We thin processed wafers for outside customers in small mixed lots, and the automatic lines on offer are too big and too dear for that work.
We need a floor-standing machine, loaded by hand, that grinds the back of one wafer at a time.

1. We would take 40 machines a year. Aim to build each for 75,000 euros or less.
2. It takes silicon, silicon carbide and sapphire wafers of 100, 125, 150 and 200 mm, taped on the finished side, and grinds them down to 0.15 mm. Changing size takes five minutes at most.
3. Thickness is within 5 µm either way and varies by no more than 3 µm across a 200 mm wafer. The room is at 20 to 25 °C.
4. It finishes eight 200 mm silicon wafers an hour, with 0.2 mm off each.
5. Allow for 400 N of thrust between the abrasive and the wafer.
6. With everything that stands out, it stays within 1,400 mm wide, 1,100 mm deep and 2,150 mm high, and under 1,800 kg dry.
7. A standing operator lays the wafer down between 850 and 1,100 mm above the floor.
8. Nobody can reach the grinding parts while they turn, even after a power failure. A power failure must not release the wafer while our vacuum line holds.
9. Slurry stays away from drives and electrics, even if the drain blocks.
10. It connects to our services: 380 V three-phase with neutral, fused at 25 A; deionised water, G1/2, 3 to 4 bar, 25 L/min; vacuum to -90 kPa, G3/8; air at 5 to 8 bar and chilled water at 20 °C, both G1/4; a 50 mm drain; a 100 mm exhaust duct.

**Design reasoning**

**What eight wafers and three microns ask**

Eight wafers an hour leave 450 s each. With 120 s for loading, approach and cleaning, 330 s remain for 0.2 mm, a mean of 0.6 µm/s. I judge that one spindle can do this. A roughing spindle with an indexing table would add a second head and feed to a 75,000 euro machine, so I leave it out. I size the structure for 500 N of thrust, not 400.

**A wheel that crosses the wafer's centre**

The wheel could traverse the wafer. To pass a 200 mm wafer clear of a 312 mm wheel on both sides takes 512 mm of stroke. That fits the floor space, but the contact grows from nothing and shrinks again, and the deflection with it. Instead the wafer turns under a cup wheel that feeds straight down, so the contact arc stays constant. The segment ring measures 306 mm and the axes stand 153 mm apart, so the ring passes through the wafer's centre. A 200 mm ring would also cover the wafer, but it carries a third less diamond to wear.

At 4,000 rpm the rim runs at 65 m/s. The hoop stress in the aluminium wheel body is about 2,810 × 65² = 12 MPa, low against the 500 MPa or so at which 7075-T6 yields, even if a screw hole triples it.

**Thrust that stays out of the stand**

Column and chuck spindle both bolt to one cast-iron bed, so thrust closes over the bed and not through the welded stand, which carries weight only. If the column stood on the stand, the stand's bending would enter the cut.

The wafer's centre lies 534 mm from the column's middle: 500 N × 0.534 m = 267 N m. Taken as a plain box of 240 × 370 mm with 22 mm walls, the column has a second moment of 222 × 10⁶ mm⁴. Over 520 mm it tilts 5.7 µrad, or 0.6 µm across the wafer's radius. A column 120 mm deep would give 2.7 µm, nearly the whole allowance. The screw channel and core windows will add some tilt, and so will carriages, bearings and bed; their share is still to be worked out.

The bed is ribbed and open below. A solid slab of 1,050 × 580 × 200 mm would weigh 877 kg against an estimated 358, and would put the machine over 1,800 kg.

**Holding the head and feeding it slowly**

Head, spindle and slide weigh an estimated 257 kg, or 2.5 kN. On a 5 mm screw, a 200 W servo with 0.64 N m gives only 0.8 kN directly, so the head would sink. A 10:1 planetary gearbox cures that and makes one motor turn 0.5 mm. Rapid travel of 10 mm/s then needs 1,200 rpm. The drive limits thrust to 4.7 kN.

Two size 25 rails carry the slide. The head's moment is at most 2.5 kN × 0.281 m = 0.7 kN m. Over carriages 280 mm apart on two rails, that is 1.3 kN each against a rating of 32.7 kN.

**The wheel spindle**

A belt drive would pull the shaft sideways, so the motor is built in: 7.5 kW and 24 N m, cooled by the chilled water. An air-bearing spindle would run more smoothly but take too much of the price. I use paired angular contact bearings below and a roller bearing above. Purge air keeps slurry out of the nose. At 4,000 rpm, 7.5 kW leaves 18 N m, or 117 N of cutting force at the ring. Hard wafers may need slower speeds.

**One seat for four wafer sizes**

Four separate chucks would each have to be ground true after every change. One dense alumina frame with four porous zones stays in place, and a hollow screw in the steel table shuts off the outer zones, a quarter turn per size. At -90 kPa the smallest zone, 92 mm across, holds with 0.6 kN.

The chuck's hollow shaft takes in vacuum through a rotary joint at its lower end, so its servo stands beside it and drives by toothed belt. Three jacks set the tilt. Their threads, M20 × 1.5 and M14 × 1.25, differ by 0.25 mm a turn, and 3.6° moves the wafer's edge 1 µm against its centre.

The slide's scale can't judge thickness alone, since it doesn't see the segments wear. Two gauge fingers therefore touch wafer and chuck rim, and their difference controls the feed. The wafer finger lands 40 mm from the centre, inside even a 100 mm wafer.

**A wet room with a falling floor**

A stainless tray forms the deck. Four welded panels fall by about 1 in 25 or more to a sump with a strainer. A splash wall and liners keep water from the column side, and bellows close the opening under the slide. If the drain blocks, a level switch shuts the water off 18 mm under the rim. Below the deck, bulkheads and a drip roof part the electrics from the fluid bay.

**Doors that wait for the wheel**

Springs lock both doors. Their solenoids get current only through a relay that senses the wheel motor at standstill, so without power the doors stay shut. The suction valve is open at rest and keeps the wafer held.

**Forty a year without dies**

The iron castings use milled foam patterns, which save permanent patterns and core boxes at this volume. Each pattern is lost, so a larger series would change that. They are stress-relieved before machining, and the bearing seats are ground. Skins, guards and liners are laser-cut and folded, the stand is sawn section, and shafts are turned and ground. Motors, gearboxes, rails, screw, bearings, gauge, valves and controls are bought.

**Order of assembly**

The stand is welded, relieved and milled, then takes the bed. The column is squared on it and dowelled. The chuck spindle and its drive follow, then gauge post, tray and splash wall, then rails, screw and slide. The wheel spindle is built on the bench and hung with its head. Electric and fluid plates, skins and hood close the machine. Last, the wheel is dressed, the tilt set and the chuck ground in place.

**Check against the brief**

- Cost: not costed; parts and hours must be priced for 40 a year before release. Foam patterns, folded sheet, one spindle and rolling bearings serve it.
- Wafer sizes: met, with four zones 92, 115, 136 and 196 mm across under wafers of 100, 125, 150 and 200 mm. Silicon carbide and sapphire, grinding to 0.15 mm and the five-minute change: to be tested.
- Thickness and variation: to be tested, with the room at 20 and at 25 °C. The gauge reads wafer and tape together, so uneven tape counts as error. The buyer has yet to name the tape's tolerance, which must leave room within the 5 and 3 µm.
- Eight an hour: to be tested.
- Thrust: sized for 500 N; stiffness to be tested.
- Size: met, at 1,259 × 965 × 1,931 mm over handle, knob, stop button, exhaust spigot and roof screws, where 1,400 × 1,100 × 2,150 mm are allowed.
- Mass: 1,500 kg estimated; to be weighed.
- Loading height: met, at 990 mm, between 850 and 1,100 mm.
- Guarding and power failure: missed, since a fault in the controller could unlock a door while the chuck turns. Locks and valve fail safe by layout. The standstill relay watches only the wheel, so the chuck's stop before unlocking rests on the controller and is to be tested, as is the panes' resistance to a thrown segment. Before release, the unlocking circuit must be changed so that neither door unlocks until the chuck's drive is off and a second standstill relay senses its motor at rest. Still to be worked out are how that drive is switched off, whether such a relay senses the servo motor at the chuck's slowest speed, and where it goes, as no gap on the mounting rails takes its 22.5 mm. The model doesn't have this change yet: it still has only the wheel's standstill relay.
- Slurry: to be tested.
- Services: the port sizes match; the fullest phase carries 15 A for the inverter and 6 A for the servo drives, 21 A against the 25 A fuse; the coolant's flow at 3 bar is to be tested.

Weak spots remain. The raised gauge fingers leave only 27 mm over the wafer and 14 mm over the chuck beside it, so wafers go in under them. The lower limit sensor stops the slide 2 mm before its buffer, so only about 3 of the segments' 5 mm can be used. Dowelled castings are matched pairs, and a spare must be dowelled anew. The arm that carries the side door's lock tongue reaches an estimated 115 MPa at the lock's 1,000 N.

design.py (build123d, millimetres) builds the pieces and their assembly, and ends with product, the parts list, where each made piece names the folder of its shop programs. Its other words: bodies: what moves as one, the first standing still; joins: how the copies of a body hold; joints: a tree, each at 0 in the pose drawn; stops: copies that meet at the end of a range; couples: gears, screws, belts and cables; followers: pushed along until they touch; order: each copy with the way it comes from, and how far; show: about six seconds of the product at work; slings: cloth or cord fast to two bodies; bends: pressed aside as the other moves; in_place: wound, tied or threaded where it sits; carries: the load of its use; yearly: how many are made in a year; spec: the ratings, loads, sizes and flows of such a product; turn: leaves its place by turning; drives: what moves each axis; tools: tool points with their payload; unit: two parts of one bought reducer or screw; harnesses: wires and cables with their ends, holds and runs, cut to length; tolerances: datums, sizes and fits that matter, by piece. Part 1 of 10:

FILE: design.py
"""Vertical wafer thinning grinder: one wheel spindle on a feed slide over one vacuum chuck, loaded by hand."""
import math
from collections import namedtuple

from build123d import *


# ---- Body
WIDTH, DEPTH = 1200, 800
FOOT_H, CABINET_H, HOOD_H = 125, 800, 1000
DECK_Z = FOOT_H + CABINET_H  # where the hood meets the cabinet; heights on the walls count from here
SHEET, THIN = 2, 1.5  # walls; doors, panels and covers. The inside bend radius is one thickness
EDGE_BREAK = 0.3  # the cut edges of sheet metal are brushed back so far before folding and coating; they are drawn square
SKIN_FLANGE, HOOD_FLANGE, EDGE_FLANGE = 30, 40, 20
SCREW_INSET, SILL_SCREWS, DECK_SCREWS, SHORT_SCREWS = 17, (-400, 0, 400), (-550, 550), (-200, 200)  # M6 along the walls' flanges
FOOT_X, FOOT_Y, FOOT_D, FOOT_THREAD = 545, 345, 97, 20

# ---- Front door
OPENING_X, OPENING_W, OPENING_SILL, OPENING_H = -240, 560, 80, 670
DOOR_W, DOOR_H, DOOR_SETBACK = 580, 800, 24
DOOR_X, DOOR_Y = -66, OPENING_SILL + OPENING_H / 2  # its middle
DOOR_SHUT, DOOR_OPEN = -175, 325
LIGHT_W, LIGHT_H, LIGHT_PITCH = 78, 99, (100, 120)  # one light of the window grids
DOOR_GRID, DOOR_GRID_X = (3, 4), -28
DOOR_HOLES = [(-247, -48), (-247, 52)]  # 5 across, for a handle
PANE_T, PANE_LAP, PANE_HOLE, PANE_FRAME_T = 4, 20, 5, 3
FOAM_T, GASKET_T = 3, 2  # the gaskets' closed-cell EPDM foam, free and squeezed
ROLLER_X, ROLLER_Y, ROLLER_D, ROLLER_ROOT, ROLLER_W = 230, 382, 26, 20, 10
ROLLER_SET, TONGUE_PLAY = 4, 1.5  # slots set the rollers to the tracks, and the door to its lock, whose mouth leaves the tongue play all round
TRACK_L, TRACK_H, TRACK_OFF = 1040, 32, 15  # the blade's middle lies TRACK_OFF behind the wall's face
DOOR_BUFFER, DOOR_BUFFER_OFF, DOOR_STOP = (15, 8), 37, (30, 45)  # blocks of this section lead the buffers' force into the hood's posts
WIPER_Y, WIPER_W, WIPER_T, WIPER_PRESS = 365, 10, 0.8, 1  # a leaf earths the door to the upper track, and is drawn WIPER_PRESS into it
WIPER_FOOT, WIPER_REACH, WIPER_TIP, WIPER_SCREWS = 34, 28, 8, [(-26, WIPER_Y), (-12, WIPER_Y)]
DOOR_SEAL = [(2, -8), (4, -8), (4, -EDGE_FLANGE), (2.6, -DOOR_SETBACK), (2, -DOOR_SETBACK)]  # section of the lip round the opening
INTERLOCK, TONGUE_DEPTH = (31, 124, 31), 23.5  # guard lock: a spring locks it, and its solenoid frees the tongue once the wheel stands
INTERLOCK_HOLES, INTERLOCK_BLOCK, TONGUE_DROP, TONGUE_HOLES = [(-10, -33), (10, -33)], 20, 20, (27.5, 39.5)
TONGUE_X, TONGUE_OFF = -DOOR_W / 2 - 17.5, SHEET + INTERLOCK_BLOCK + INTERLOCK[2] / 2 - DOOR_SETBACK
TONGUE_SPARE = 2  # the switch stands so far back, and leaves the door's knock to the buffer

# ---- Side door
SIDE_W, SIDE_SILL, SIDE_H, SIDE_R = 490, 100, 450, 25
LIFT_W, LIFT_H, LIFT_Y, LIFT_SETBACK = 531, 460, 260, 5  # LIFT_Y: its lower edge
LIFT_SHUT, LIFT_OPEN = -165, 200
LIFT_GRID, LIFT_GRID_Y = (4, 3), 252
LIFT_SEAL = [(0, -SHEET), (9, -SHEET), (4.5, -LIFT_SETBACK), (3, -LIFT_SETBACK)]  # section of the strips over and under the opening
HANDLE_W, HANDLE_H, HANDLE_OUT, HANDLE_T, HANDLE_Y = 160, 26, 30, 10, 46
GUIDE_X, GUIDE_W, GUIDE_T, GUIDE_END = 266, 34, 25, 15  # the groove's floor lies at GUIDE_X
GUIDE_L, GUIDE_Y = LIFT_H + LIFT_OPEN - LIFT_SHUT + 2 * GUIDE_END, LIFT_Y + (LIFT_H + LIFT_OPEN + LIFT_SHUT) / 2
GUIDE_STUDS, GUIDE_GRIP = [(9, y) for y in (-300, -100, 100, 300)], 8
GUIDE_SLOT, GUIDE_HOLE, GUIDE_SINK, GUIDE_PIN, GUIDE_PIN_HOLE = SHEET + 0.5, 5.6, 12, 6, 5.9
GUIDE_PINS = [(-8, y) for y in (GUIDE_END - (GUIDE_L + GUIDE_PIN) / 2, (GUIDE_L + GUIDE_PIN) / 2 - GUIDE_END)]  # they stop the door
Plunger = namedtuple("Plunger", "thread length ball stroke hole gap")  # hole: that which the ball drops into; gap: from its rim to the plunger's face
DETENT_X, DOOR_PLUNGER = -8, Plunger(10, 19, 6, 2, 3.2, 1.2)  # the rim meets the ball at 32 degrees, and the pair lets go at about 50 N
DETENT_OFF = LIFT_SETBACK + SHEET + DOOR_PLUNGER.gap
STRUT_X, STRUT_Y, STRUT_OFF = -320, (50, LIFT_Y + LIFT_H - 20), 33  # seats of a gas spring that carries the door's 45 N
STRUT_TUBE, STRUT_ROD, STRUT_SOCKET, STRUT_BALL, STRUT_STUD = (22, 420), (10, 410), (18, 25), 13, 14  # STRUT_BALL: from the seat to the ball's centre
BRACKET_W, BRACKET_T, BRACKET_FOOT, BRACKETS = 30, 3, 26, dict(wall=(25, STRUT_OFF - SHEET), door=(78, STRUT_OFF - LIFT_SETBACK - SHEET))  # reach and depth
LOCK_X, LOCK_OFF, LOCK_REACH = 303, SHEET + INTERLOCK_BLOCK + INTERLOCK[2] / 2, 61  # an arm carries the door's tongue over the guide to its lock
LOCK_ARM_HOLES = [(0, x - sum(TONGUE_HOLES) / 2) for x in TONGUE_HOLES]
LOCK_ARM_L = 200  # along the door, to which it is welded; it spreads the lock's 1000 N

# ---- Console
CONSOLE_X, CONSOLE_Y, CONSOLE_W, CONSOLE_H, CONSOLE_D = 242, 384, 250, 400, 100
CONSOLE_SCREWS = [(x, y) for x in (-115, 115) for y in (-189, 189)]
CONSOLE_FIXINGS, CONSOLE_CABLE, CONSOLE_SLOT = [(x, y) for x in (-95, 95) for y in (-160, 160)], (0, -145), (110, 36)
COWL, COWL_X = (125, 60, 20), -5  # it keeps spray out of the slot
SCREEN_Y, SCREEN, SCREEN_CUT = 103, (202, 148, 8), (192, 138)
SCREEN_GLASS, GLASS_ROOM = (191, 137, 1.5), 1.2
SCREEN_PORTS = [(x, -SCREEN_CUT[1] / 2, -24) for x in (-75, -45)]  # network, supply
BUTTONS, BUTTON_D, BUTTON_HEAD = [(x, y) for y in (-27, -87, -147) for x in (-80, 0)], 19, 22
METER_AT, METER_W, METER_CUT = (76, -40), 37, 31
STOP_AT, STOP_D, STOP_HEAD, STOP_RING = (76, -129), 16, 24, 52

# ---- Service panels, front and rear
PANEL_X, PANEL_Y, PANEL_W, PANEL_H, PANEL_OUT, PANEL_LAP = -95, -421, 720, 578, 17, 20
LOUVRE_X, LOUVRE_Y, LOUVRES, LOUVRE_PITCH = 171, -56, 11, 35
LOUVRE_L, LOUVRE_W, LOUVRE_H = 96, 22, 10
LATCH_Y, LATCH, LATCH_CUT, LATCH_PIVOT = 212, (37, 97, 2), (30, 88), (30, -4)
LATCH_KEY_Y = -22  # it takes a key to reach the electrics
HOOK_L, HOOK_REACH, HOOK_ANGLE = 600, 30, 30  # the panel hangs on a slanted tongue

# ---- Hood frame, right and rear walls
POST, POST_WALL, POST_Y, POST_L = 30, 2, 7, 968
HATCH_W, HATCH_H, HATCH_Y, HATCH_LAP = 560, 760, 520, 25
ROOF_HATCH_X = 80  # a second hatch lets a hoist down to the head, and the feed motor out
HATCH_SCREWS = [(x, y) for x in (-268, 268) for y in (-360, -120, 120, 360)]
EXHAUST_AT, EXHAUST_D, EXHAUST_L = (60, 635), 100, 50
LAMP_X, LAMP_L, LAMP_D, LAMP_HOLES = -400, 280, 40, [(x, y) for x in (-80, 80) for y in (-31, 31)]
FAN_AT, FAN_W, FAN_CUT, FAN_D, FAN_FRONT, FAN_BACK = (-175, -555), 255, 224, 145, 25, 107  # it blows 500 W out through the louvres, 9 K over the room
ISOLATOR_AT, ISOLATOR_W, ISOLATOR_HOLES = (-200, -205), 64, [(x, y) for x in (-24, 24) for y in (-24, 24)]
ISOLATOR_POLES, ISOLATOR_FEET = [(y, -40) for y in (-21, -7, 7, 21)], [(0, -35), (0, 35)]
ISOLATOR_FACE, ISOLATOR_BACK = -10, -60  # it stands on a bracket of the stand, its terminal screws toward the cover; the knob draws off only at OFF
ISOLATOR_BRACKET, MAINS_EARTHS = (-55, 65, 5), [(50, 50), (60, -38)]  # the supply's earth core lands beside its phases, and a wire goes on to the earth bar
MAINS_COVER, MAINS_COVER_AT, MAINS_COVER_LAP = (280, 644), (-175, -385), 22  # it carries fan and knob, and opens on isolator, gland nut, earth bar and brake resistor
MAINS_COVER_SCREWS = [(x, y) for x in (-130, 130) for y in (-312, 0, 312)]
MAINS_AT, MAINS_D, MAINS_TONGUE, MAINS_NOTCH = (-90, -205), 25, 66, 42  # the gland stays on a tongue of the skin, in a notch of the cover
WATER_AT, VACUUM_AT, AIR_AT = (390, -470), (390, -530), [(390, -590), (330, -590), (330, -530), (390, -650)]  # AIR_AT: air, chiller in, chiller out, the separator's drain

# ---- Stand: hollow sections as (width, height, wall)
STAND_GAP = 5  # from the skin's face
LEG, SILL_TUBE, TOP_TUBE, FLOOR_TUBE, PLATE_POST = (150, 100, 6), (100, 100, 6), (60, 60, 6), (40, 100, 5), (40, 40, 6)  # a wall is as thick as its screws
STAND_X, STAND_Y, STAND_Z = WIDTH / 2 - STAND_GAP, DEPTH / 2 - STAND_GAP, FOOT_H + SHEET
LEG_X, SPAN_X, SPAN_Y = STAND_X - LEG[0] / 2, 2 * (STAND_X - LEG[0]), 2 * (STAND_Y - LEG[1])
FOOT_PLATE_T, LEG_CAP_T, PAD = 20, 8, (70, 90, 20)
TOP_Z = DECK_Z - SHEET - TOP_TUBE[1] / 2
LEG_L = TOP_Z - TOP_TUBE[1] / 2 - LEG_CAP_T - STAND_Z - FOOT_PLATE_T
PAN_SCREWS = (-300, 0, 300)
FLOOR_RAIL_Y = (-112, 130)  # under the electric plate and the fluid plate
PLATE_Z, PLATE_H, PLATE_T, PLATE_SCREW_Y = 430, 390, 5, (-140, 140)
ELECTRIC_POSTS, FLUID_X, FLUID_POSTS = (-425, 425), 225, (-200, 200)
REAR_TUBE = (40, 60, 5)  # the rear floor rail bridges the drip tray
BULKHEAD_CRANK, BULKHEAD_GAP = (435, -50), 5  # with the electric plate, bulkheads part the electrics from the water; the right ones stand behind fan and isolator
DRIP_ROOF, DRIP_ROOF_AT = (855, 296, 10), (-12.5, -112)  # a pan over the electrics; y counts from the plate's back
ROOF_ANGLE, ROOF_SCREWS = (680, 21), [(x, 184) for x in (-300, 20, 310)]
DOWNPIPE_AT, DOWNPIPE_D, DOWNPIPE = (-385, 19), 20, (330, 60, 40, 35)  # it empties the roof into the drip tray: drop, angle and radius of its bend, spout
DRIP_TRAY, DRIP_TRAY_Y, LEAK_AT = (980, 378, 35), 101, (60, 20)  # it holds 12 L under all that carries water; the first litre wets the sensor
DRIP_SOCKET, DRIP_SOCKET_X = (30, 20), -400  # plugged; it is opened only to empty the tray
DRIP_CHUTE, DRIP_CHUTE_X, DRIP_CHUTE_Z = (170, 122, 14, 5), -350, 244  # it leads the unions' drips over the sill: width, reach, flange, slope

# ---- Bed and column
CAST_PAD, CAST_R, CAST_EDGE, SPOT = 5, 8, 3, 2  # pads over the cast skin, inside and outside radii, depth of spot faces
BED, BED_Z, BED_DECK, BED_FOOT = (1050, 580, 200), 635, 55, 32  # the heights count over the pads
BED_STEP, BED_SOLE, HOOK_X, HOOK_D = (70, 80), (60, 80), 390, 40  # the corners step down to the soles; holes for lifting hooks
BED_TOP = BED_Z + BED[2]
BED_BOLTS = [(x, y) for x in (-490, 490) for y in (-245, 245)]  # M16
BED_CELLS = [(-495, -354), (-330, 0), (24, 246), (270, 495)]  # between the cross ribs
BED_ROWS, BED_CORNER = [(-260, -179), (-155, 155), (179, 260)], 425  # between the long ribs
COLUMN_X, COLUMN, COLUMN_WALL, COLUMN_FACE = 246, (240, 370, 821), 22, 32  # COLUMN_X: the face that carries the rails
COLUMN_FOOT, COLUMN_RIBS = (204, 480, 40), (270, 540)
COLUMN_BOLTS, COLUMN_DOWELS = [(x, y) for x in (30, 102, 174) for y in (-215, 215)], [(66, -215), (138, 215)]  # M16
COLUMN_DOWEL_D, SADDLE_DOWEL_D = 12, 10  # ISO 2338, in holes that are reamed at assembly
COLUMN_TOP = BED_TOP + COLUMN[2]
RECESS_W, RECESS_D, SUPPORT_PAD = 110, 54, (90, 44)  # channel for the ball screw, and the pads in it
WELL_X, WELL, COLUMN_WINDOW = 155, (90, 270), (150, 130)  # the well leads cables and hoses down through column and bed

# ---- Feed
FEED_DOWN, FEED_UP = -40, 85  # from buffer to buffer; new segments meet the chuck 5 short of the lower one, and the rest is for their wear
RAIL_Y, RAIL_Z, RAIL_L, RAIL_W, RAIL_H, RAIL_SINK = 130, 1380, 540, 23, 22, 9  # profile rail 25
RAIL_HOLES = [60 * k for k in range(-4, 5)]
RAIL_SHOULDER, BLOCK_SHOULDER, BLOCK_W, RAIL_PLUG_T = (4, 8), 5, 70, 2.5
BLOCK_H, BLOCK_PITCH, BLOCK_HOLES = 36, 280, [(u, v) for u in (-22.5, 22.5) for v in (-28.5, 28.5)]
SADDLE, SADDLE_Z, SADDLE_SINK = (35, 347, 410), 1355, 11  # SADDLE_Z: its middle
SADDLE_BACK = COLUMN_X - BLOCK_H
SADDLE_X = SADDLE_BACK - SADDLE[0]
TOOLING_HOLES = [(y, z) for y in (-55, 55) for z in (-95, -45, 126.5)]  # in the reliefs; they hold the saddle while it is faced
BLOCKS = [(y, z) for y in (-RAIL_Y, RAIL_Y) for z in (-BLOCK_PITCH / 2, BLOCK_PITCH / 2)]
SUPPORT_AXIS, SUPPORT_EAR, SUPPORT_PITCH, FIXED_HOLES = 34, 50, 70, (10, 29)  # BK20 and BF20
SCREW_X, SCREW_Z, SCREW_D, SCREW_LEAD, SCREW_L = COLUMN_X + RECESS_D - SUPPORT_AXIS, 1520, 25, 5, 260  # SCREW_Z: its upper shoulder
JOURNAL, FIXED_L, FREE_L, SCREW_END = 20, 47, 12, 17
SUPPORT_Z = (SCREW_Z + sum(FIXED_HOLES) / 2, SCREW_Z - SCREW_L - FREE_L / 2)
CIRCLIP_GROOVE, CIRCLIP_T = 19, 1.2  # DIN 471 20
NUT_D, NUT_FLANGE, NUT_CIRCLE, NUT_ANGLES = 40, 10, 51, (45, 90, 135, 225, 270, 315)
NUT_Z, NUT_BLOCK, NUT_LUG, NUT_BLOCK_SCREWS = 1340, (85, 90, 50), (26, 88), [(y, z) for y in (-34, 34) for z in (11, 39)]
NUT_DOWELS = [(y, NUT_BLOCK[2] / 2) for y in (-34, 34)]  # they carry the thrust into the saddle
BUFFER, BUFFER_X, BUFFER_Y, STOP_BLOCK, STOP_SCREWS = 20, 224, -75, (32, 38, 25), (-11, 11)
STOP_ROD, STOP_STUD, STOP_ROD_HOLE = (24, 110), [(7.8, 3), (10, 12)], (6, 85)  # rods on the nut housing reach buffers and sensors that the saddle uncovers at the ends of its stroke
STOP_Z = (NUT_Z - STOP_ROD[1] + FEED_DOWN - BUFFER, NUT_Z + NUT_BLOCK[2] + STOP_ROD[1] + FEED_UP + BUFFER)
LIMIT_EYE, LIMIT_AHEAD = 6, 2  # from a sensor's screw to its sensing spot; it switches so far ahead of the buffer
LIMIT_Z = [z + side * (BUFFER + LIMIT_AHEAD + LIMIT_EYE) for z, side in zip(STOP_Z, (1, -1))]
LIMIT_HOLE, LIMIT_LEADS = 14, [(-86, z + side * 45) for z, side in zip(LIMIT_Z, (1, -1))]  # the sensors' leads pass into the column
LIMIT_TIES = (1243, 1440)  # where they are tied to the cable riser
SCALE_Y, SCALE_Z, SCALE, SCALE_HOLES, SCALE_PAD = 86, 1416, (18, 28.2, 458), (-217.5, 217.5), 2  # the saddle uncovers its screws in turn, and it draws out upward
READER_Y, READER_Z, READER, READER_HOLES = 63, 1480, (18, 16, 56), (-20, 20)
READER_ARM_Y, READER_ARM_W, READER_ARM_T, READER_ARM_SCREWS = 37, 30, 5, (10, 25)  # the reader hangs from the saddle's top, and is set there
COUPLING_Z, COUPLING_D, COUPLING_L, COUPLING_HUB = SCREW_Z + 64, 55, 69, 27
COUPLING_SCREWS = [(7, -18, z) for z in (10, COUPLING_L - 10)]
COUPLING_GUARD, COUPLING_GUARD_X, COUPLING_GUARD_SCREWS = (104, 142, 20), -37, [(-27, -40), (-27, 40)]  # from the screw's axis
MOTOR_PLATE_T, FEED_PLATE, FEED_PLATE_SCREWS = 12, (-36, 86, 190), [(x, y) for x in (0, 70) for y in (-80, 80)]
FEED_MOTOR = dict(square=60, circle=70, screw=5, spigot=50, flange=7.5, shaft=14, out=30, key=5, length=116, clamp=(3, -11.5, 15))
FEED_GEAR = dict(square=60, circle=70, screw=5, spigot=50, rise=7, flange=6, shaft=16, out=37, key=5, length=88, ratio=10)

# ---- Oil: pump, metering distributor, and a gallery in the saddle for each block and for the nut
OIL_PUMP_AT, OIL_PUMP, OIL_PUMP_HOLES, OIL_OUTLET = (113, 450), (215, 250, 125), [(-98.5, 0), (98.5, 0)], (92.5, 28, 62.5)  # on the column's front side
PUMP_GLAND, BLOCK_OIL, OIL_HOLE, NUT_OIL_HOLE = (98, 80, 35), 46, 3, 4
GALLERIES = [(25 if z > 0 else 10, y, z + BLOCK_OIL) for y, z in BLOCKS] + [(22, 0, NUT_Z + NUT_BLOCK[2] / 2 - SADDLE_Z)]  # their lower ends
OILER_Z, OILER, OILER_SCREWS, OILER_OUTLETS, OILER_INLET, OILER_RISE = 186, (-44, 62, 22, 24), (-24, 24), (-32, -16, 32, 16, 0), 52, 39

# ---- Head and wheel spindle: turned profiles as (diameter, length), from below
SPINDLE_X, WHEEL_Z = -15, 1025  # WHEEL_Z: the segments' face
WHEEL_D, WHEEL_H, FLANGE_D, FLANGE_H, CAP_D, CAP_H, NOSE_D, NOSE_H, COVER_H = 312, 26, 300, 24, 196, 36, 270, 100, 472
SEGMENT_RING, SEGMENTS, SEGMENT_W, SEGMENT_H, SEGMENT_SEAT = 306, 36, 3, 5, 2
FLANGE_Z = WHEEL_Z + SEGMENT_H + WHEEL_H
SHAFT_Z = FLANGE_Z + FLANGE_H
NOSE_Z = SHAFT_Z + 2 + CAP_H
HEAD_Z, HEAD_H, HEAD_FLANGE, HEAD_WALL = NOSE_Z + NOSE_H, 300, 25, 22
HEAD_BOLTS, HEAD_DOWELS = [(y, z) for y in (-155, 155) for z in (-80, 0, 80)], [(-155, 40), (155, 40)]  # from the saddle's middle
HEAD_LAND, COOLANT_WAY, PURGE_WAY = 38, (125, 96, 16), (150, 55, 9)  # the bore bears at both ends; two hoses rise through the head
COVER_SCREWS, COVER_SCREW_X = (-40, 185), 18  # from the saddle's middle and face
COVER_GAP = 7  # its cheeks end so far from the column's face
WHEEL_SPIGOT, WHEEL_CIRCLE, HUB_SPIGOT, HUB_CIRCLE = 250, 280, 60, 95
GUTTER, GUTTER_LIP = (99, 119, 10), 7  # coolant groove in the flange: radii and depth; its lip overhangs the jets
JETS, JET_R, JET_D, JET_ANGLE = 12, 116, 4, 15  # they pass 20 L/min from 1000 rpm up
TRIM_CIRCLE, TRIM_HOLES = 180, 12  # M6 for the screws that balance the wheel in place
CAP_CIRCLE, HOUSING_CIRCLE, NOSE_CIRCLE, LID_CIRCLE = 170, 200, 245, 103
HOUSING_SINK, NOSE_SINK = 14, 18
FRONT_BEARING, WORK_BEARING, REAR_BEARING = (90, 140, 24, 14.5, 21), (70, 110, 20, 11.5, 20), (50, 90, 20, 10, 16)  # 7018, 7014, NU210: bore, outside, width, ball or roller, count
FRONT_Z, FRONT_SPAN = NOSE_Z + 6, 36
RETAINER, RETAINER_CIRCLE, RING_PLAY = (158, 7), 149, 0.2  # the caps stand RING_PLAY off the outer rings, and leave the preload to the spacer
SEAT_FIT, RING_FIT, ROTOR_FIT, STATOR_FIT = 0.015, 0.01, 0.06, 0.1  # interference of the roller bearing's rings (k5, K6) and the shrunk motor
PAIR_SEAT, PAIR_RING, SPACER_EXTRA = 0.004, 0.002, 0.02  # the paired bearings' seats are ground to their rings; the longer spacer gives back what these fits add to the preload
ROTOR_STEP, OIL_ROOM, OIL_PORT_R = 0.5, (72, 20), 39  # oil pumped between the two steps of its sleeve floats the rotor off for a change of bearings
SPIGOT_FIT, SLEEVE_FIT = 0.02, 0.04  # play of the ground spigots that centre, and of the sleeves that slide in
JACKET_FIT = 0.12  # the jacket's play in its housing; the shrunk stator swells it by 0.07
WHEEL_SHAFT = [(HUB_SPIGOT - SPIGOT_FIT, 8, 2), (125, 38, 0), (106, 6, 2), (90 + PAIR_SEAT, 85, 2), (90, 19, 4), (84, 57, 2),
               (70 + ROTOR_FIT, 80, 2), (70 - ROTOR_STEP + ROTOR_FIT, 82, 2), (60, 75, 2), (50 + SEAT_FIT, 20.5, 2), (50, 15.5, 3)]  # with the width of each undercut
CENTRE_HOLE, PULSE_R, PULSE_D, PULSE_GAP = 8, 15, 10, 0.8  # a sensor counts two holes in the shaft's end
HOUSING_D, JACKET_D, STATOR_D, ROTOR_D, STACK_L, WINDING_L, SPIGOT_H = 220, 180, 160, 99, 160, 38, 8
STACK_Z = SHAFT_Z + sum(step[1] for step in WHEEL_SHAFT[1:6])
REAR_Z, SHAFT_END = (SHAFT_Z + sum(step[1] for step in WHEEL_SHAFT[1:last]) for last in (9, 11))
STATOR_SLOTS, STATOR_SLOT, ROTOR_BARS, ROTOR_BAR, AIR_GAP = 36, (16, 5), 28, 5, 0.5
CHANNELS, CHANNEL_W, CHANNEL_D, JACKET_SEALS = (79, 113, 147, 181, 215), 26, 170, (30, 58, 236, 264)  # heights in the housing
WEEPS, WEEP_D, TELL_TALE = (44, 250), 3, (6, 45)  # what passes an inner O-ring leaves ahead of the outer one, and shows at a hole in the head
SEAL_RELIEF, BORE_LEAD = (1.25, 7, 3.5), (1, 2.5)  # each hole opens in a relief with flanks of 20 degrees, clear of the passing O-rings: depth, floor, flank
WATER_GALLERY, WATER_PORT, EXPANDER = 5, 4.5, (6, 6.5)  # a ball spreads each plug's sleeve into the wall of its cross hole
JACKET_PIN, JACKET_FLAT = (0, 84), 85.5  # the pin takes the motor's torque; the water crosses the ribs over flats
TOP_CAP_H, LID_D, LID_T, LID_DOME, LEAD_AT, LEAD_BEND, FITTING_NOTCH = 30, 116, 8, 13, (0, 73), (22, 34), 19
GREASE_ROOM, GREASE_FLOOR = 4, WHEEL_SHAFT[8][0] + 0.6  # under the roller bearing; its floor stands 0.3 off the shaft, and keeps the grease from the motor
NOZZLE_ANGLE, NOZZLE_R, NOZZLE, NOZZLE_SCREWS = 45, 99, (46, 40, 30), [(26, -14), (26, 14)]
NOZZLE_MOUTH = (GUTTER[0] + GUTTER[1] - GUTTER_LIP) / 2 - NOZZLE_R
PURGE_Z, PURGE_ANGLE, PURGE_FLAT = 14, 15, CAP_D / 2 - 1  # air port in the nose cap

# ---- Work table
CHUCK_X, CHUCK_Z = SPINDLE_X - SEGMENT_RING / 2, 990  # the segments cross the wafer's centre
WAFER_D, WAFER_T = 200, 0.725  # SEMI M1 wafer 200
CHUCK = [(260, 15), (210, 7)]  # wafer chuck 200: flat, 10 over the wafer
ZONES, ZONE_PORTS, POROUS_T = [(0, 46), (48, 57.5), (59.5, 68), (70, 98)], (30, 54, 64, 75), 6  # radii for wafers of 100, 125, 150 and 200
POROUS_DENSITY = 2.5  # g/cm3 of the open-pored inserts, which pass vacuum, air and water; their frame is dense
CHUCK_H, CHUCK_CIRCLE = CHUCK[0][1] + CHUCK[1][1], 236
CHUCK_HOLE, CHUCK_SINK = 7, (13, 7)  # M6, ISO 273 coarse, drilled after firing; the heads' recesses are cut green, and leave room for 1 % of stray
TABLE_D, TABLE_H, TABLE_SKIRT, VACUUM_BORE = 280, 28, 25, 10
TABLE_Z = CHUCK_Z - CHUCK_H - TABLE_H
SIZE_BORE, SIZE_TIP, SIZE_HOLLOW, SIZE_SLOT = 8, 46, (5, 34), (1.5, 2.5)  # the size screw is a hollow cock: each quarter turn shuts one more of the outer zones off
SIZE_PITCH, SIZE_STEP, SIZE_HEAD, SIZE_MOUTH, ZONE_PORT_D = 1.5, 90, 12, 14, 3  # its head stays at the rim, where an O-ring keeps slurry from thread and detent
SIZE_SHANK, SIZE_CROWN = [(SIZE_BORE - SLEEVE_FIT, 62), (10, 10), (7.8, 3)], [(SIZE_HEAD - 0.1, 12.5), (9.5, 2), (SIZE_HEAD - 0.1, 4)]
SIZE_SHOULDER, SIZE_L = (sum(length for _, length in steps) for steps in (SIZE_SHANK, SIZE_SHANK + SIZE_CROWN))
SIZE_TURN = SIZE_STEP * (len(ZONES) - 1)  # at wafer 100 its head seats
SIZE_SEAT = TABLE_D / 2 - SIZE_TIP - SIZE_SHOULDER + SIZE_PITCH * SIZE_TURN / 360
SIZE_DETENT_R, SIZE_PLUNGER, SIZE_MARK, SIZE_MARK_R = 127, Plunger(5, 12, 3, 0.9, 2, 0.3), (2, 0.8), (3.5, 9.5)  # a dot on the head points to one of four on the rim
WORK_SPAN = 140  # between the bearings
WORK_SHAFT = [(40, 14.5, 3), (40 + SEAT_FIT, 29.5, 2), (60, 75, 2), (70, 19, 4), (70 + PAIR_SEAT, 23, 0), (69.5, 136, 0),
              (70 + PAIR_SEAT, 22, 2), (80, 24, 2), (120, 16, 0), (HUB_SPIGOT - SPIGOT_FIT, 6, 2)]  # with the width of each undercut
FACE_SEAL = (19.6, 25, 1.4)  # groove of an O-ring 20 x 2 in the spigot, which stands 0.1 clear of the table
WORK_SHAFT_Z = TABLE_Z - sum(step[1] for step in WORK_SHAFT[:-1])
WORK_Z, WORK_D, WORK_H, WORK_LIP = WORK_SHAFT_Z + sum(step[1] for step in WORK_SHAFT[:3]), 150, 204, 4  # the lip centres the seal cap
WORK_SEAT = WORK_Z + WORK_H - WORK_LIP - WORK_BEARING[2] - WORK_SPAN
TILT_FLANGE, TILT_FLANGE_Z, TILT_CIRCLE = (370, 35), 140, 330  # the jacks stand outside the table, and are turned from above
JACK_THREAD, JACK_FOOT = (20, 1.5), (14, 1.25)  # in the flange and in the bed: a turn lifts 0.25, and 3.6 degrees move the wafer's edge 1 micron
JACK_STEPS, JACK_FLATS, JACK_PAD, JACK_IN_BED = [(JACK_FOOT[0], 25, 2.5), (JACK_THREAD[0], 39, 0), (13.5, 10, 0)], 12, 64, 22
TILT_SPRINGS, TILT_BOLT_ANGLE = (10.2, 20, 4.6), 9  # beside each jack, disc springs press with 3 kN: its threads have no play and need no lock nut
JACK_Z, JACK_TAPPED, TILT_TOP = BED_TOP - JACK_IN_BED, JACK_IN_BED + 5, WORK_Z + TILT_FLANGE_Z + TILT_FLANGE[1]
SEAL_CAP_H, SEAL_CUP, GREASE_CAP_H, SEAL_CIRCLE = 14, 16, 8, 128
LIP_SEAL, SEAL_LEAD = (120, 140, 7.5), (2, 4)  # it runs on the rim of the shaft's flange, and is changed from above once the table is off
BELT_PITCH, BELT_W, BELT_TEETH, BIG_TEETH, SMALL_TEETH = 5, 15, 120, 60, 30  # HTD 5M
BELT_BACK, BELT_LAND, BELT_TOOTH = 1.2, 0.57, [(0.6, 1.9), (1.3, 1.2), (1.5, 0)]
BIG_R, SMALL_R = (teeth * BELT_PITCH / (2 * math.pi) for teeth in (BIG_TEETH, SMALL_TEETH))
BELT_FREE = (BELT_TEETH - (BIG_TEETH + SMALL_TEETH) / 2) * BELT_PITCH / 4
BELT_CENTRES = BELT_FREE + math.sqrt(BELT_FREE**2 - (BIG_R - SMALL_R) ** 2 / 2)
BELT_SLANT = math.asin((BIG_R - SMALL_R) / BELT_CENTRES)
PULLEY_L, PULLEY_HUB, WORK_KEY, KEY_SEAT = 28, 8, (12, 8, 22), 5  # DIN 6885 key
PULLEY_Z = WORK_Z - WORK_SHAFT[2][1] - PULLEY_L
DRIVE_Z, DRIVE_POSTS, DRIVE_POST_D, DRIVE_PLATE = 575, [(x, y) for x in (-75, 75) for y in (165, 272)], 30, (200, 103, 295)
TENSIONERS, TENSIONER, TENSIONER_SCREWS, TENSION_BOLT = [(x, y + 33) for x, y in DRIVE_POSTS[::2]], (40, 16, 20), (-12, 12), 35  # their bolts push on the front spacers
TAKE_UP, GUARD_SLOT = 10, WORK_SHAFT[2][0] + 4  # the drive plate's travel; the guards' opening round the shaft
GUARD_W, GUARD_H, GUARD_FRONT, GUARD_FOOT, GUARD_SCREWS = 108, 45, -58, 25, [(-30, 280), (30, 280)]  # over the belt
PULLEY_GUARD_SIDE, PULLEY_GUARD_LIP, PULLEY_GUARD_HOLE, PULLEY_GUARD_SCREWS = 25, 38, 32, [(-38, 115), (38, 115)]  # under it and before it
STAY_W, STAY_KNEE, STAY_END = 44, 90, 127
STAY_GAP, STAY_SLOT = 1.5, 8.7  # the heads of two screws ride in its slots: the rotary joint floats, and is only kept from turning
STAY_SCREWS, UNION_D, UNION_L, UNION_NECK, UNION_SCREWS = [(-12, 115), (12, 115)], 44, 70, 16, [(-12, 0), (12, 0)]
UNION_Z = WORK_SHAFT_Z - UNION_NECK - UNION_L
CHUCK_MOTOR = dict(square=80, circle=90, screw=6, spigot=70, flange=8, shaft=19, out=35, key=6, length=112, clamp=(3, -14, 15))
CHUCK_GEAR = dict(square=90, circle=100, screw=6, spigot=80, rise=10, flange=8, shaft=22, out=48, key=6, length=97, ratio=5)

# ---- Thickness gauge
GAUGE_ANGLE, GAUGE_R, GAUGE_POST, GAUGE_H = 148, 300, 80, 190
GAUGE_FOOT, GAUGE_CIRCLE, ARM_CIRCLE, GAUGE_BORE, LEAD_SEAL = (130, 15), 106, 62, 40, (32, 10)  # leads and hoses go down the bore
GAUGE_ARM, GAUGE_RIB_T, GAUGE_RIB = (-45, 140, 84, 12), 8, [(-38, 0), (55, 0), (-12, 68), (-38, 68)]
PROBE, PROBE_X, PROBE_Y, PROBE_SCREWS = (90, 30, 40), 130, 17, (-60, -20)  # PROBE_X: the fingers' pivots
PROBE_DROP, PROBE_LIFT, WAFER_FINGER, CHUCK_FINGER = 20, 12, 134, 68
PROBE_LEADS = [(y, z) for y in (-7, 7) for z in (4.5, -4.5)]  # cable and air tube of each head

# ---- Wet room
TRAY_Z, TRAY_X, TRAY_Y, TRAY_RIM = 893, 532, 332, 36  # the tray is the whole deck: all that drips in the hood ends in its drain
TRAY_SCREWS, TRAY_SCREW_Y = (-170, 170), 347
TRAY_CORNER = TRAY_RIM + 2 * SHEET + 0.5  # a square closes each corner of the rim
TABLE_COLLAR, POST_COLLAR, COLLAR_H = 240, 90, 39
COLUMN_COLLAR, COLUMN_COLLAR_X = (256, 390, 50), 365  # along its middle line
TRAY_HOLE, COLLAR_PLATE, COLLAR_STUDS = 380, (430, 4), (405, 8)  # the work spindle passes the hole under this plate
BASIN, BASIN_FALL = ((-515, 225), (-315, 315)), 20  # the wet room's floor is four panels that fall to the sump, by 1 in 25 at the least
SUMP, SUMP_AT, STRAINER, STRAINER_SLOT = (90, 90, 32), (-308, 232), (80, 22), (29, 3)  # 20 L/min stand 7 over its rim
SUMP_Z = TRAY_Z + SHEET - BASIN_FALL - SUMP[2]
KERB_Z, KERB_H, KERB_D = TRAY_Z - BASIN_FALL - 1, 27, TRAY_HOLE + 2 * SHEET  # it lifts the collar plate's gasket 28 over the sump's rim
COLLAR_SEAT = KERB_Z + KERB_H + COLLAR_PLATE[1]
COLLAR_TOP, POST_COLLAR_H = COLLAR_SEAT + GASKET_T + COLLAR_PLATE[1], TRAY_Z + SHEET + COLLAR_H - KERB_Z
DAM_X, DAM_END, DAM_NOTCH = 241, 349, (30, 6)  # dams shut the gap under the splash wall; what drips behind them comes back through a notch
TABLE_COLLAR_H = TRAY_Z + SHEET + COLLAR_H - COLLAR_TOP
LEVEL_AT, LEVEL_THREAD, LEVEL_H = (310, 312), (12, 1), 12  # water so deep behind the dams shuts the coolant off, 18 under the rim
V_RING, V_RING_PRESS = (6, 9), 1  # it sheds the post's water over the collar, and is drawn V_RING_PRESS into both
DRAIN_AT, DRAIN_D, DRAIN_END, OUTLET_Z = (-298, 222), 50, 590, 520
DRAIN_STAY, DRAIN_CLAMP, DRAIN_CLAMP_Y, DRAIN_SCREWS = (30, 8), (94, 20), 330, [(-38, 0), (38, 0)]  # a flat bar from the leg carries the bend
SPLASH_Z, SPLASH_W, SPLASH_H, SPLASH_WINDOW, SPLASH_BAND, SHELF = 962, 710, 945, 304, 140, 90
SPLASH_SIDE = 50  # its side flanges
SHIELD_Z, SHIELD, SHIELD_FLANGE, SHIELD_SLOT = 1665, (312, 28), 22, (-88, 104, 1780)  # it closes the window before the feed motor; the cables' loop passes its slot
SHIELD_SCREWS = [(x, z - SPLASH_Z) for x in (-168, 168) for z in (1690, 1880)]
CHEEK_STRIP, CHEEK_STRIP_Y, CHEEK_STRIP_Z = (20, 25, 810), 180, 1375  # angles that overlap the head cover's cheeks
SPLASH_SCREWS = [(y, z) for y in (-172, 172) for z in (60, 360, 660)]
LINER_H, LINER_SCREWS, LINER_SCREW_OFF = 900, (100, 450, 800), 12  # heights on the splash wall
POCKET_X, POCKET_GAP, POCKET_FLANGE, POCKET_SCREW_Y = 30, 5, 30, 335  # the front liner laps the shut door, which opens into the pocket before it
BELLOWS_W, BELLOWS_D, BELLOWS_FOLD, BELLOWS_FOLDS, BELLOWS_SCREWS = 340, 66, 22, 8, (-60, 60)
BELLOWS_L = SADDLE_Z - SADDLE[2] / 2 - SPLASH_Z - SHEET
SPRAY_SHIELD_X, SPRAY_SHIELD_Z = 153, (-8, 111)  # it takes what the wheel throws toward the bellows, to 30 over the flange at grinding height
SPRAY_FOOT, SPRAY_SCREWS = (22, 32), [(173, -183), (173, 183)]  # its feet stand on the shelf, beside the bellows
APRON_W, APRON_H, APRON_LIP, APRON_FOOT = 344, 165, 15, (22, 28)  # it covers the ways over the saddle, and is screwed on from above
APRON_FEET, APRON_SCREW, APRON_NOTCH = (-107, 107), 21, (24, 18)  # the scale's cable passes the notch

# ---- Electric plate and fluid plate: places from each plate's middle
INVERTER = dict(at=(165, 0), size=(150, 232, 232), holes=[(x, y) for x in (-65, 65) for y in (-110, 110)], sink=81)
CHUCK_DRIVE = dict(at=(-40, 58), size=(50, 168, 170), holes=[(-19, 78), (19, -78)], sink=54)  # all three drives face the service opening
FEED_DRIVE = dict(at=(58, 58), size=(40, 168, 170), holes=[(0, -78), (0, 78)], sink=51)
FIN_PITCH, FIN_T, SINK_FAN, SINK_FAN_X = 7.5, 2, (57, 25), 35  # the heat sinks, and the inverter's two fans
RESISTOR, RESISTOR_AT, RESISTOR_HOLES, RESISTOR_EAR = (335, 60, 30), (270, -10), [(-158.5, 0), (158.5, 0)], 20  # on the front floor rail, in the fan's stream and away from the ducts
DIN_X, DIN_Y, DIN_L, DIN_HOLES, DIN_HOOK = -240, (90, -90), 330, (-150, 0, 150), 5.5  # EN 60715 rail 35 x 7.5
DUCT_X, DUCT_Y, DUCT, DUCT_PITCH, DUCT_BEAD, DUCT_HOLES = -245, (180, 0, -180), (320, 25, 60), 20, 0.6, (-120, 120)
MAIN_BREAKER, BREAKER, CONTACTOR = (53.4, 85, 68, 45, 44, 4), (35.6, 85, 68, 45, 44, 2), (45, 85, 97, 51, 68, 5)  # width, height, depth, nose, shoulder, poles
SUPPLY, RELAY, AMPLIFIER, TERMINAL = (50, 100, 113, 80, 100, 4), (22.5, 100, 115, 80, 95, 6), (45, 100, 70, 60, 58, 4), (21, 56, 35, 16, 31.5, 6)
CONTROLLER = (130, 100, 75, 5)  # width, height, depth, and how far it reaches behind the rail's face
MOUTH_RISE, TERMINAL_ROW, CONTROLLER_PITCH = 26, -14, 5.08  # where the wires go in
RJ45, CONTROLLER_PORTS, INVERTER_PORTS = (14, 13.5, 2), [(x, 0, CONTROLLER[2] - CONTROLLER[3]) for x in (-45, 45)], [(-50, 200), (30, 200)]
AMPLIFIER_PORTS, AMPLIFIER_SOCKETS = ([(x, y, DIN_HOOK + AMPLIFIER[2]) for x in (-10, 10)] for y in (15, -15))
BOARD_AT, BOARD, BOARD_RISE, BOARD_HOLES = (5, -90), (150, 100, 1.6), 10, [(x, y) for x in (-70, 70) for y in (-45, 45)] + [(-35, 0), (35, 0)]
LOADS = {"LAMP": 8, "DRAIN": 3, "OIL": 25, "COOLANT": 8, "FLUSH": 8, "SUCTION": 8, "LIFT": 3, "BLOW": 4}  # what the board switches, with its watts
SENSORS, PANEL_INPUTS = ("SPEED", "BOTTOM", "TOP", "COOLANT_OK", "JACKET_OK", "AIR_OK"), ("START", "HALT", "UP", "DOWN", "HOLD", "RELEASE", "VACUUM_OK")
EARTH_AT, EARTH_BAR, EARTH_RISE, EARTH_HOLES = (330, 50), (144, 15, 10), 20, [(-64, 0), (64, 0)]
REGULATOR_AT, SEPARATOR_AT, BOWL_HOLES = (-130, 90), (130, 160), [(-42, 0), (42, 0)]
BOWLS, BOWL_TOP, BOWL_AXIS = [(76, 62), (44, 6), (76, 76)], 12, 55  # at each unloading its pilot shuts the lower bowl off and vents it, and it runs empty
BOWL_OUTLET = (0, -BOWL_TOP - sum(length for _, length in BOWLS), BOWL_AXIS)
LOW_REGULATOR_AT, LOW_REGULATOR, LOW_REGULATOR_HOLES = (48, 32), (34, 30, 18), [(-13, -11), (13, 11)]  # 0.3 bar for blow-off and purge; the fingers' lift keeps 4 bar
FLUSH_REGULATOR_AT, FLUSH_REGULATOR_L = (160, -163), 44  # it cuts the back-flush to 0.3 bar, and leaves the wheel its 4
PRESSURE_SENSOR = (16, 32)  # on the manifold; only its cable goes to the console
AIR_VALVES, AIR_VALVE_HOLES = [(-40, 140), (-40, 60)], [(-15, -7), (15, 7)]  # finger lift, blow-off
PILOT_COIL, POPPET_COIL = (22, 18), (25, 32)  # the blow-off valve's coil lifts its poppet itself, and needs no pressure to shift
WET_VALVES, FLOW_SWITCHES, UNIT_HOLES = [(-130, -70), (35, -70), (150, -70)], [(-130, -155), (35, -155)], [(0, -24), (0, 24)]  # coolant, back-flush, vacuum; coolant, jacket
LINE_UNITS = [*WET_VALVES, *FLOW_SWITCHES, FLUSH_REGULATOR_AT]
MANIFOLD_AT, MANIFOLD, MANIFOLD_HOLES, MANIFOLD_PORTS = (0, -5), (110, 36, 30), [(-18, -12), (18, 12)], (-35, 0, 35)
ELECTRIC_WINDOWS = dict(gauge=(-198, -145), console=(-150, -145), sensors=(-20, -162), loads=(11, 48), wheel=(165, -165), chuck=(11, 92), feed=(11, 136))
FLUID_WINDOWS = dict(coolant=(-100, -115), valves=(115, -125), air=(55, 128), flow=(-45, -115), pressure=(-105, -22), purge=(-85, 25), vacuum=(-62, -44), level=(-85, 172))
HOSE_HOLES = [(-77, -155), (-16, -155), (72, -5), (-40, 172.5)]  # for the elbows that face the plate
FITTING_L, BULKHEAD_L = 22, 26  # from the seat to the mouth
MAINS_CABLE_D, WHEEL_CABLE_D = 15, 10.5
HOSE_STAY, HOSE_STAY_AT, HOSE_LANES = (40, 250, 3), (-100, 310), (455, 420, 385, 350, 315, 280)  # it stands on the rear sill
GROMMET, HOSE_HOLE = (30, 24), 24  # hole and bore; the electric plate's grommets are packed with duct seal after wiring, which isn't drawn
STICKY_PAD, CLIP_BORE, CLIP_W = (19, 19, 1.5), 15.5, 10  # base of tie mounts and cable clips
EARTH_POLES, EARTH_STUDS = [(DUCT_PITCH * (k - 2.5), 0) for k in range(6)], [(210, -615), (-120, 70)]  # studs in the right skin and hood
STAND_EARTH, TOP_EARTH, CONSOLE_EARTH, FASCIA_EARTH = 470, 15, (95, 110), (20, 8)  # on the floor rails and the top rail; in the console
DECK_EARTH_X = STAND_X - TOP_TUBE[0] / 2 - TOP_EARTH
PANEL_EARTH = (-260, -120)  # a stud in each service panel, over a screw in the sill
LUG_T = 1.5  # a ring terminal lies between the two nuts of a stud
BUSH_L, BUSH_RIM = 10, 1.5  # rubber bushes grip what passes a casting's wall

# ---- Cables and hoses cross from the head's tow arm to the riser in a standing loop, and go down the well
RISER_X, RISER_W, RISER_L, RISER_HEAD, RISER_FLANGE, RISER_EAR = 364, 250, 1000, 40, 24, (160, 25)
RISER_TIES, TIE_PITCH = (690, 980, 1250, 1395, 1540, 1680), 10  # within reach of the column's windows
TOW_X, TOW_Y, TOW_W, TOW_T, TOW_SCREWS = 112, 143, 42, 3, [(161, 132), (161, 154)]
TOW_TIE, TOW_BAR, TOW_SLOTS = (90, 1650), 30, 9

# ---- Standard sizes
PITCH = {3: 0.5, 4: 0.7, 5: 0.8, 6: 1, 8: 1.25, 10: 1.5, 12: 1.75, 16: 2, 20: 2.5}  # ISO 261
CLEAR = {3: 3.4, 4: 4.5, 5: 5.5, 6: 6.6, 8: 9, 10: 11, 12: 13.5, 16: 17.5}  # ISO 273
CAP_HEAD = {3: (5.5, 2.5), 4: (7, 3), 5: (8.5, 4), 6: (10, 5), 8: (13, 6), 10: (16, 8), 12: (18, 10), 16: (24, 14)}  # ISO 4762: head, key
BUTTON_SCREW = {4: (7.6, 2.2, 2.5), 5: (9.5, 2.75, 3), 6: (10.5, 3.3, 4)}  # ISO 7380: head, height, key
HEX_NUT = {4: (7, 3.2), 5: (8, 4.7), 6: (10, 5.2), 8: (13, 4), 20: (30, 18)}  # ISO 4032, and ISO 4035 for M8: flats, height
STOP_NUT = {4: (7, 3.2, 5), 8: (13, 6.8, 9.2)}  # ISO 10511 and ISO 7040: flats, height of the hexagon, and over the insert
SERRATED = {4: (9.4, 0.8), 6: (13.6, 1.2)}  # ISO 7380-2: flange, and its thickness
COUNTERBORE = {3: 6.5, 4: 8, 5: 10, 6: 11, 8: 15, 10: 18, 12: 20, 16: 26}  # DIN 974
LOCK_NUT = {20: (1, 32, 10), 40: (1.5, 58, 14), 50: (1.5, 70, 14), 70: (2, 92, 18), 90: (2, 120, 20)}  # pitch, outside, height
AXIAL_NUTS = (50, 70, 90)  # these lie in their bearings' bores: a socket drives them by their slots, and three screws in the open face lock them
G18, G14, G38, G12 = (9.728, 0.907), (13.157, 1.337), (16.662, 1.337), (20.955, 1.814)  # ISO 228: major diameter, pitch
M8_FINE, M20_FINE = (8, 1), (20, 1.5)
CLINCH_HOLE = 5.4  # M4
PORT_SEAL = (8, 1.1)  # seat of an O-ring 5 x 1.5: diameter, depth
SEAL_WASHER = (6.7, 11, 1)  # bonded seal M6
HOSE_BORE = {4: 2.5, 6: 4, 8: 5.5, 10: 7, 12: 9}  # polyurethane tube

UP, DOWN = (Align.CENTER, Align.CENTER, Align.MIN), (Align.CENTER, Align.CENTER, Align.MAX)
PX, NX, PY, NY, PZ, NZ = (1, 0, 0), (-1, 0, 0), (0, 1, 0), (0, -1, 0), (0, 0, 1), (0, 0, -1)

# ======== Features

def on(points, way=PZ):
    """Places on a face, their z pointing out of it."""
    return [Location(Plane(point, z_dir=way)) for point in points]


def level(points, z=0, at=(0, 0)):
    return [(at[0] + x, at[1] + y, z) for x, y in points]


def polar(radius, angle, z=0):
    return (radius * math.cos(math.radians(angle)), radius * math.sin(math.radians(angle)), z)


def bolt_circle(diameter, count, z=0, start=0):
    return [polar(diameter / 2, start + 360 * k / count, z) for k in range(count)]


def block(xs, ys, zs, mode=Mode.ADD):
    with Locations((sum(xs) / 2, sum(ys) / 2, sum(zs) / 2)):
        Box(*(abs(b - a) for a, b in (xs, ys, zs)), mode=mode)


def across(size, middle=0):
    return (middle - size / 2, middle + size / 2)


def drilled(points, way, diameter, depth, point=False):
    """Holes into the face that looks toward way; a blind one ends in the drill's point."""
    with Locations(*on(points, way)):
        Cylinder(diameter / 2, depth, align=DOWN, mode=Mode.SUBTRACT)
        if point:
            with Locations((0, 0, -depth)):
                Cone(0, diameter / 2, 0.3 * diameter, align=DOWN, mode=Mode.SUBTRACT)


def thread_sizes(thread):
    """Major diameter, pitch and tap drill; a plain number is a coarse metric thread."""
    major, pitch = thread if isinstance(thread, tuple) else (thread, PITCH[thread])
    return major, pitch, round(major - pitch, 1)


def tapped(points, way, thread, depth, core_depth=None):
    """Blind threads; the core hole goes three pitches deeper, or on to core_depth."""
    major, pitch, core = thread_sizes(thread)
    drilled(points, way, major, depth)
    drilled(points, way, core, core_depth or depth + 3 * pitch, point=True)


def counterbored(points, way, thread, depth, sink=None):
    drilled(points, way, CLEAR[thread], depth)
    drilled(points, way, COUNTERBORE[thread], sink or thread + 1)


def hexagon(flats, z, height, mode=Mode.ADD):
    with BuildSketch(Plane.XY.offset(z)) as outline:
        RegularPolygon(flats / 2, 6, major_radius=False)
    extrude(outline.sketch, height, mode=mode)


def profile(points, plane=Plane.XZ):
    with BuildSketch(plane) as outline:
        with BuildLine():
            Polyline(*points, close=True)
        make_face()
    return outline.sketch


def stepped(steps, start=0, lead=0):
    """Half section of a stepped round; lead chamfers both ends, and flares them if it is negative."""
    points, z = [], start
    for diameter, length in steps:
        points += [(diameter / 2, z), (diameter / 2, z + length)]
        z += length
    if lead:
        low, high = points[0][0], points[-1][0]
        points = [(low - lead, start), (low, start + abs(lead)), *points[1:-1], (high, z - abs(lead)), (high - lead, z)]
    return profile([(0, start), *points, (0, z)])


def shaft_section(steps, start=0):
    """Half section of a shaft: chamfered shoulders, and a round undercut where a seat or thread runs out toward the flange."""
    sizes, flange = [0, *(step[0] for step in steps), 0], steps.index(max(steps))
    points, undercuts, z = [(0, start)], [], start
    for k, (diameter, length, undercut) in enumerate(steps):
        r, below, above, edge = diameter / 2, sizes[k], sizes[k + 2], 1.5 if undercut > 2 else 0.5
        points += [(r - edge, z), (r, z + edge)] if diameter > below + 4 else [(r, z)]
        points += [(r, z + length - edge), (r - edge, z + length)] if diameter > above + 4 else [(r, z + length)]
        inset = undercut / 2 * (max(below, above) > diameter + 4)
        undercuts += [(r, z + length - inset if k < flange else z + inset, undercut)] * bool(undercut)
        z += length
    with BuildSketch(Plane.XZ) as section:
        Polygon(*points, (0, z), align=None)
        for r, z, undercut in undercuts:
            with Locations((r, z)):
                Circle(undercut / 2, mode=Mode.SUBTRACT)
    return section.sketch


def core(plan, height):
    """A cored room: its plan drawn out, with cast fillets at both ends."""
    with BuildPart() as room:
        extrude(plan, height)
        ends = room.edges().group_by(Axis((0, 0, 0), plan.faces()[0].normal_at()))
        fillet(ends[0] + ends[-1], CAST_R)
    return room.part


def band(inner, outer, z, height):
    """Half section of a ring or a groove between two diameters."""
    return profile([(inner / 2, z), (outer / 2, z), (outer / 2, z + height), (inner / 2, z + height)])


def hollow_section(size, plane):
    width, height, wall = size
    with BuildSketch(plane) as section:
        RectangleRounded(width, height, 1.5 * wall)
        RectangleRounded(width - 2 * wall, height - 2 * wall, 0.5 * wall, mode=Mode.SUBTRACT)
    return section.sketch


def folded_section(points, thickness, plane, bend=1):
    """Section of a folded strip along its middle line; bend: the inside radius in thicknesses."""
    line = [Vector(*point) for point in points]
    ways = [(b - a).normalized() for a, b in zip(line, line[1:])]
    sides, radii = {1: [], -1: []}, []
    for point, before, after in zip(line, [ways[0], *ways], [*ways, ways[-1]]):
        shift = Vector(0, 0, 1).cross(before + after) * (thickness / 2 / (1 + before.dot(after)))
        for side, corners in sides.items():
            corners.append(point + shift * side)
            if abs(turn := before.cross(after).Z * side) > 1e-6:
                radii.append((corners[-1], thickness * (bend if turn > 0 else bend + 1)))
    with BuildSketch(plane) as section:
        with BuildLine():
            Polyline(*sides[-1], *sides[1][::-1], close=True)
        make_face()
        for corner, radius in radii:
            fillet(section.vertices().sort_by_distance(corner)[0], radius)
    return section.sketch


def fold(middle, out, length, depth, t, way=-1, grow=0, mitre=False, lip=0):
    """A flange on a sheet that lies between z = 0 and way * t. middle: on its outer face; out: where that face looks.
    grow widens it past the bend to close a corner; lip is a second fold, outward, or inward if it is negative."""
    frame = Plane((*middle, 0), x_dir=out, z_dir=Vector(out).cross(Vector(0, 0, way)))
    line = [(-2 * t - 1, t / 2), (-t / 2, t / 2)] + ([(-t / 2, depth - t / 2), (lip, depth - t / 2)] if lip else [(-t / 2, 2 * t + 1)])
    extrude(folded_section(line, t, frame), length / 2, both=True)
    root, end = length / 2 + grow, depth - 2 * t if lip else depth
    tip = root - (depth - 2 * t - 1) * mitre
    leg = [(-root, 2 * t + 1), (root, 2 * t + 1), (tip, end), (-tip, end)]
    extrude(profile(leg, Plane(frame.origin, x_dir=frame.z_dir, z_dir=-frame.x_dir)), t, dir=-frame.x_dir)


def pan(width, height, depth, t, way=-1, lip=0):
    """A sheet with four flanges that meet corner to corner; lip is on the upper and the lower one."""
    block(across(width - 4 * t), across(height - 4 * t), (0, way * t))
    for side in (-1, 1):
        fold((side * width / 2, 0), (side, 0, 0), height - 4 * t - 1, depth, t, way, grow=t + 0.3)
        fold((0, side * height / 2), (0, side, 0), width - 4 * t - 1, depth, t, way, grow=t + 0.3, lip=lip)


def cut_out(middle, width, height, radius=0):
    with BuildSketch() as window:
        with Locations(middle):
            RectangleRounded(width, height, radius) if radius else Rectangle(width, height)
    extrude(window.sketch, 2 * SHEET, both=True, mode=Mode.SUBTRACT)


def wall(width, height):
    """A wall with its screwed flanges: a skin hangs from the deck (negative height), a hood wall stands on its gasket. The sides stand between front and rear."""
    long, skin = width == WIDTH, height < 0
    block(across(width if long else width - 2 * SHEET), (height + 2 * SHEET, -2 * SHEET) if skin else (GASKET_T + 2 * SHEET, height), (-SHEET, 0))
    for y, out, row in [(0, PY, DECK_SCREWS), (height, NY, SILL_SCREWS)] if skin else [(GASKET_T, NY, DECK_SCREWS)]:
        fold((0, y), out, width - 4 * SHEET - 3, SKIN_FLANGE if skin else HOOD_FLANGE, SHEET, mitre=True)
        drilled([(x, y, -SCREW_INSET) for x in (row if long else SHORT_SCREWS)], out, CLEAR[6], SHEET)


def pane_size(grid):
    return tuple((count - 1) * pitch + light + 2 * PANE_LAP for count, pitch, light in zip(grid, LIGHT_PITCH, (LIGHT_W, LIGHT_H)))


def pane_studs(grid):
    width, height = pane_size(grid)
    return [(u * (width - PANE_LAP) / 2, v * (height - PANE_LAP) / 2) for u in (-1, 0, 1) for v in (-1, 0, 1) if u or v]


def window_grid(middle, grid):
    with BuildSketch() as lights:
        with Locations(middle), GridLocations(*LIGHT_PITCH, *grid):
            Rectangle(LIGHT_W, LIGHT_H)
    return lights.sketch


# Each wall's frame lies on its outer face at deck height: x to the right as seen from outside, y up, z outward.
FRONT = Location(Plane((0, -DEPTH / 2, DECK_Z), PX, NY))
LEFT = Location(Plane((-WIDTH / 2, 0, DECK_Z), NY, NX))
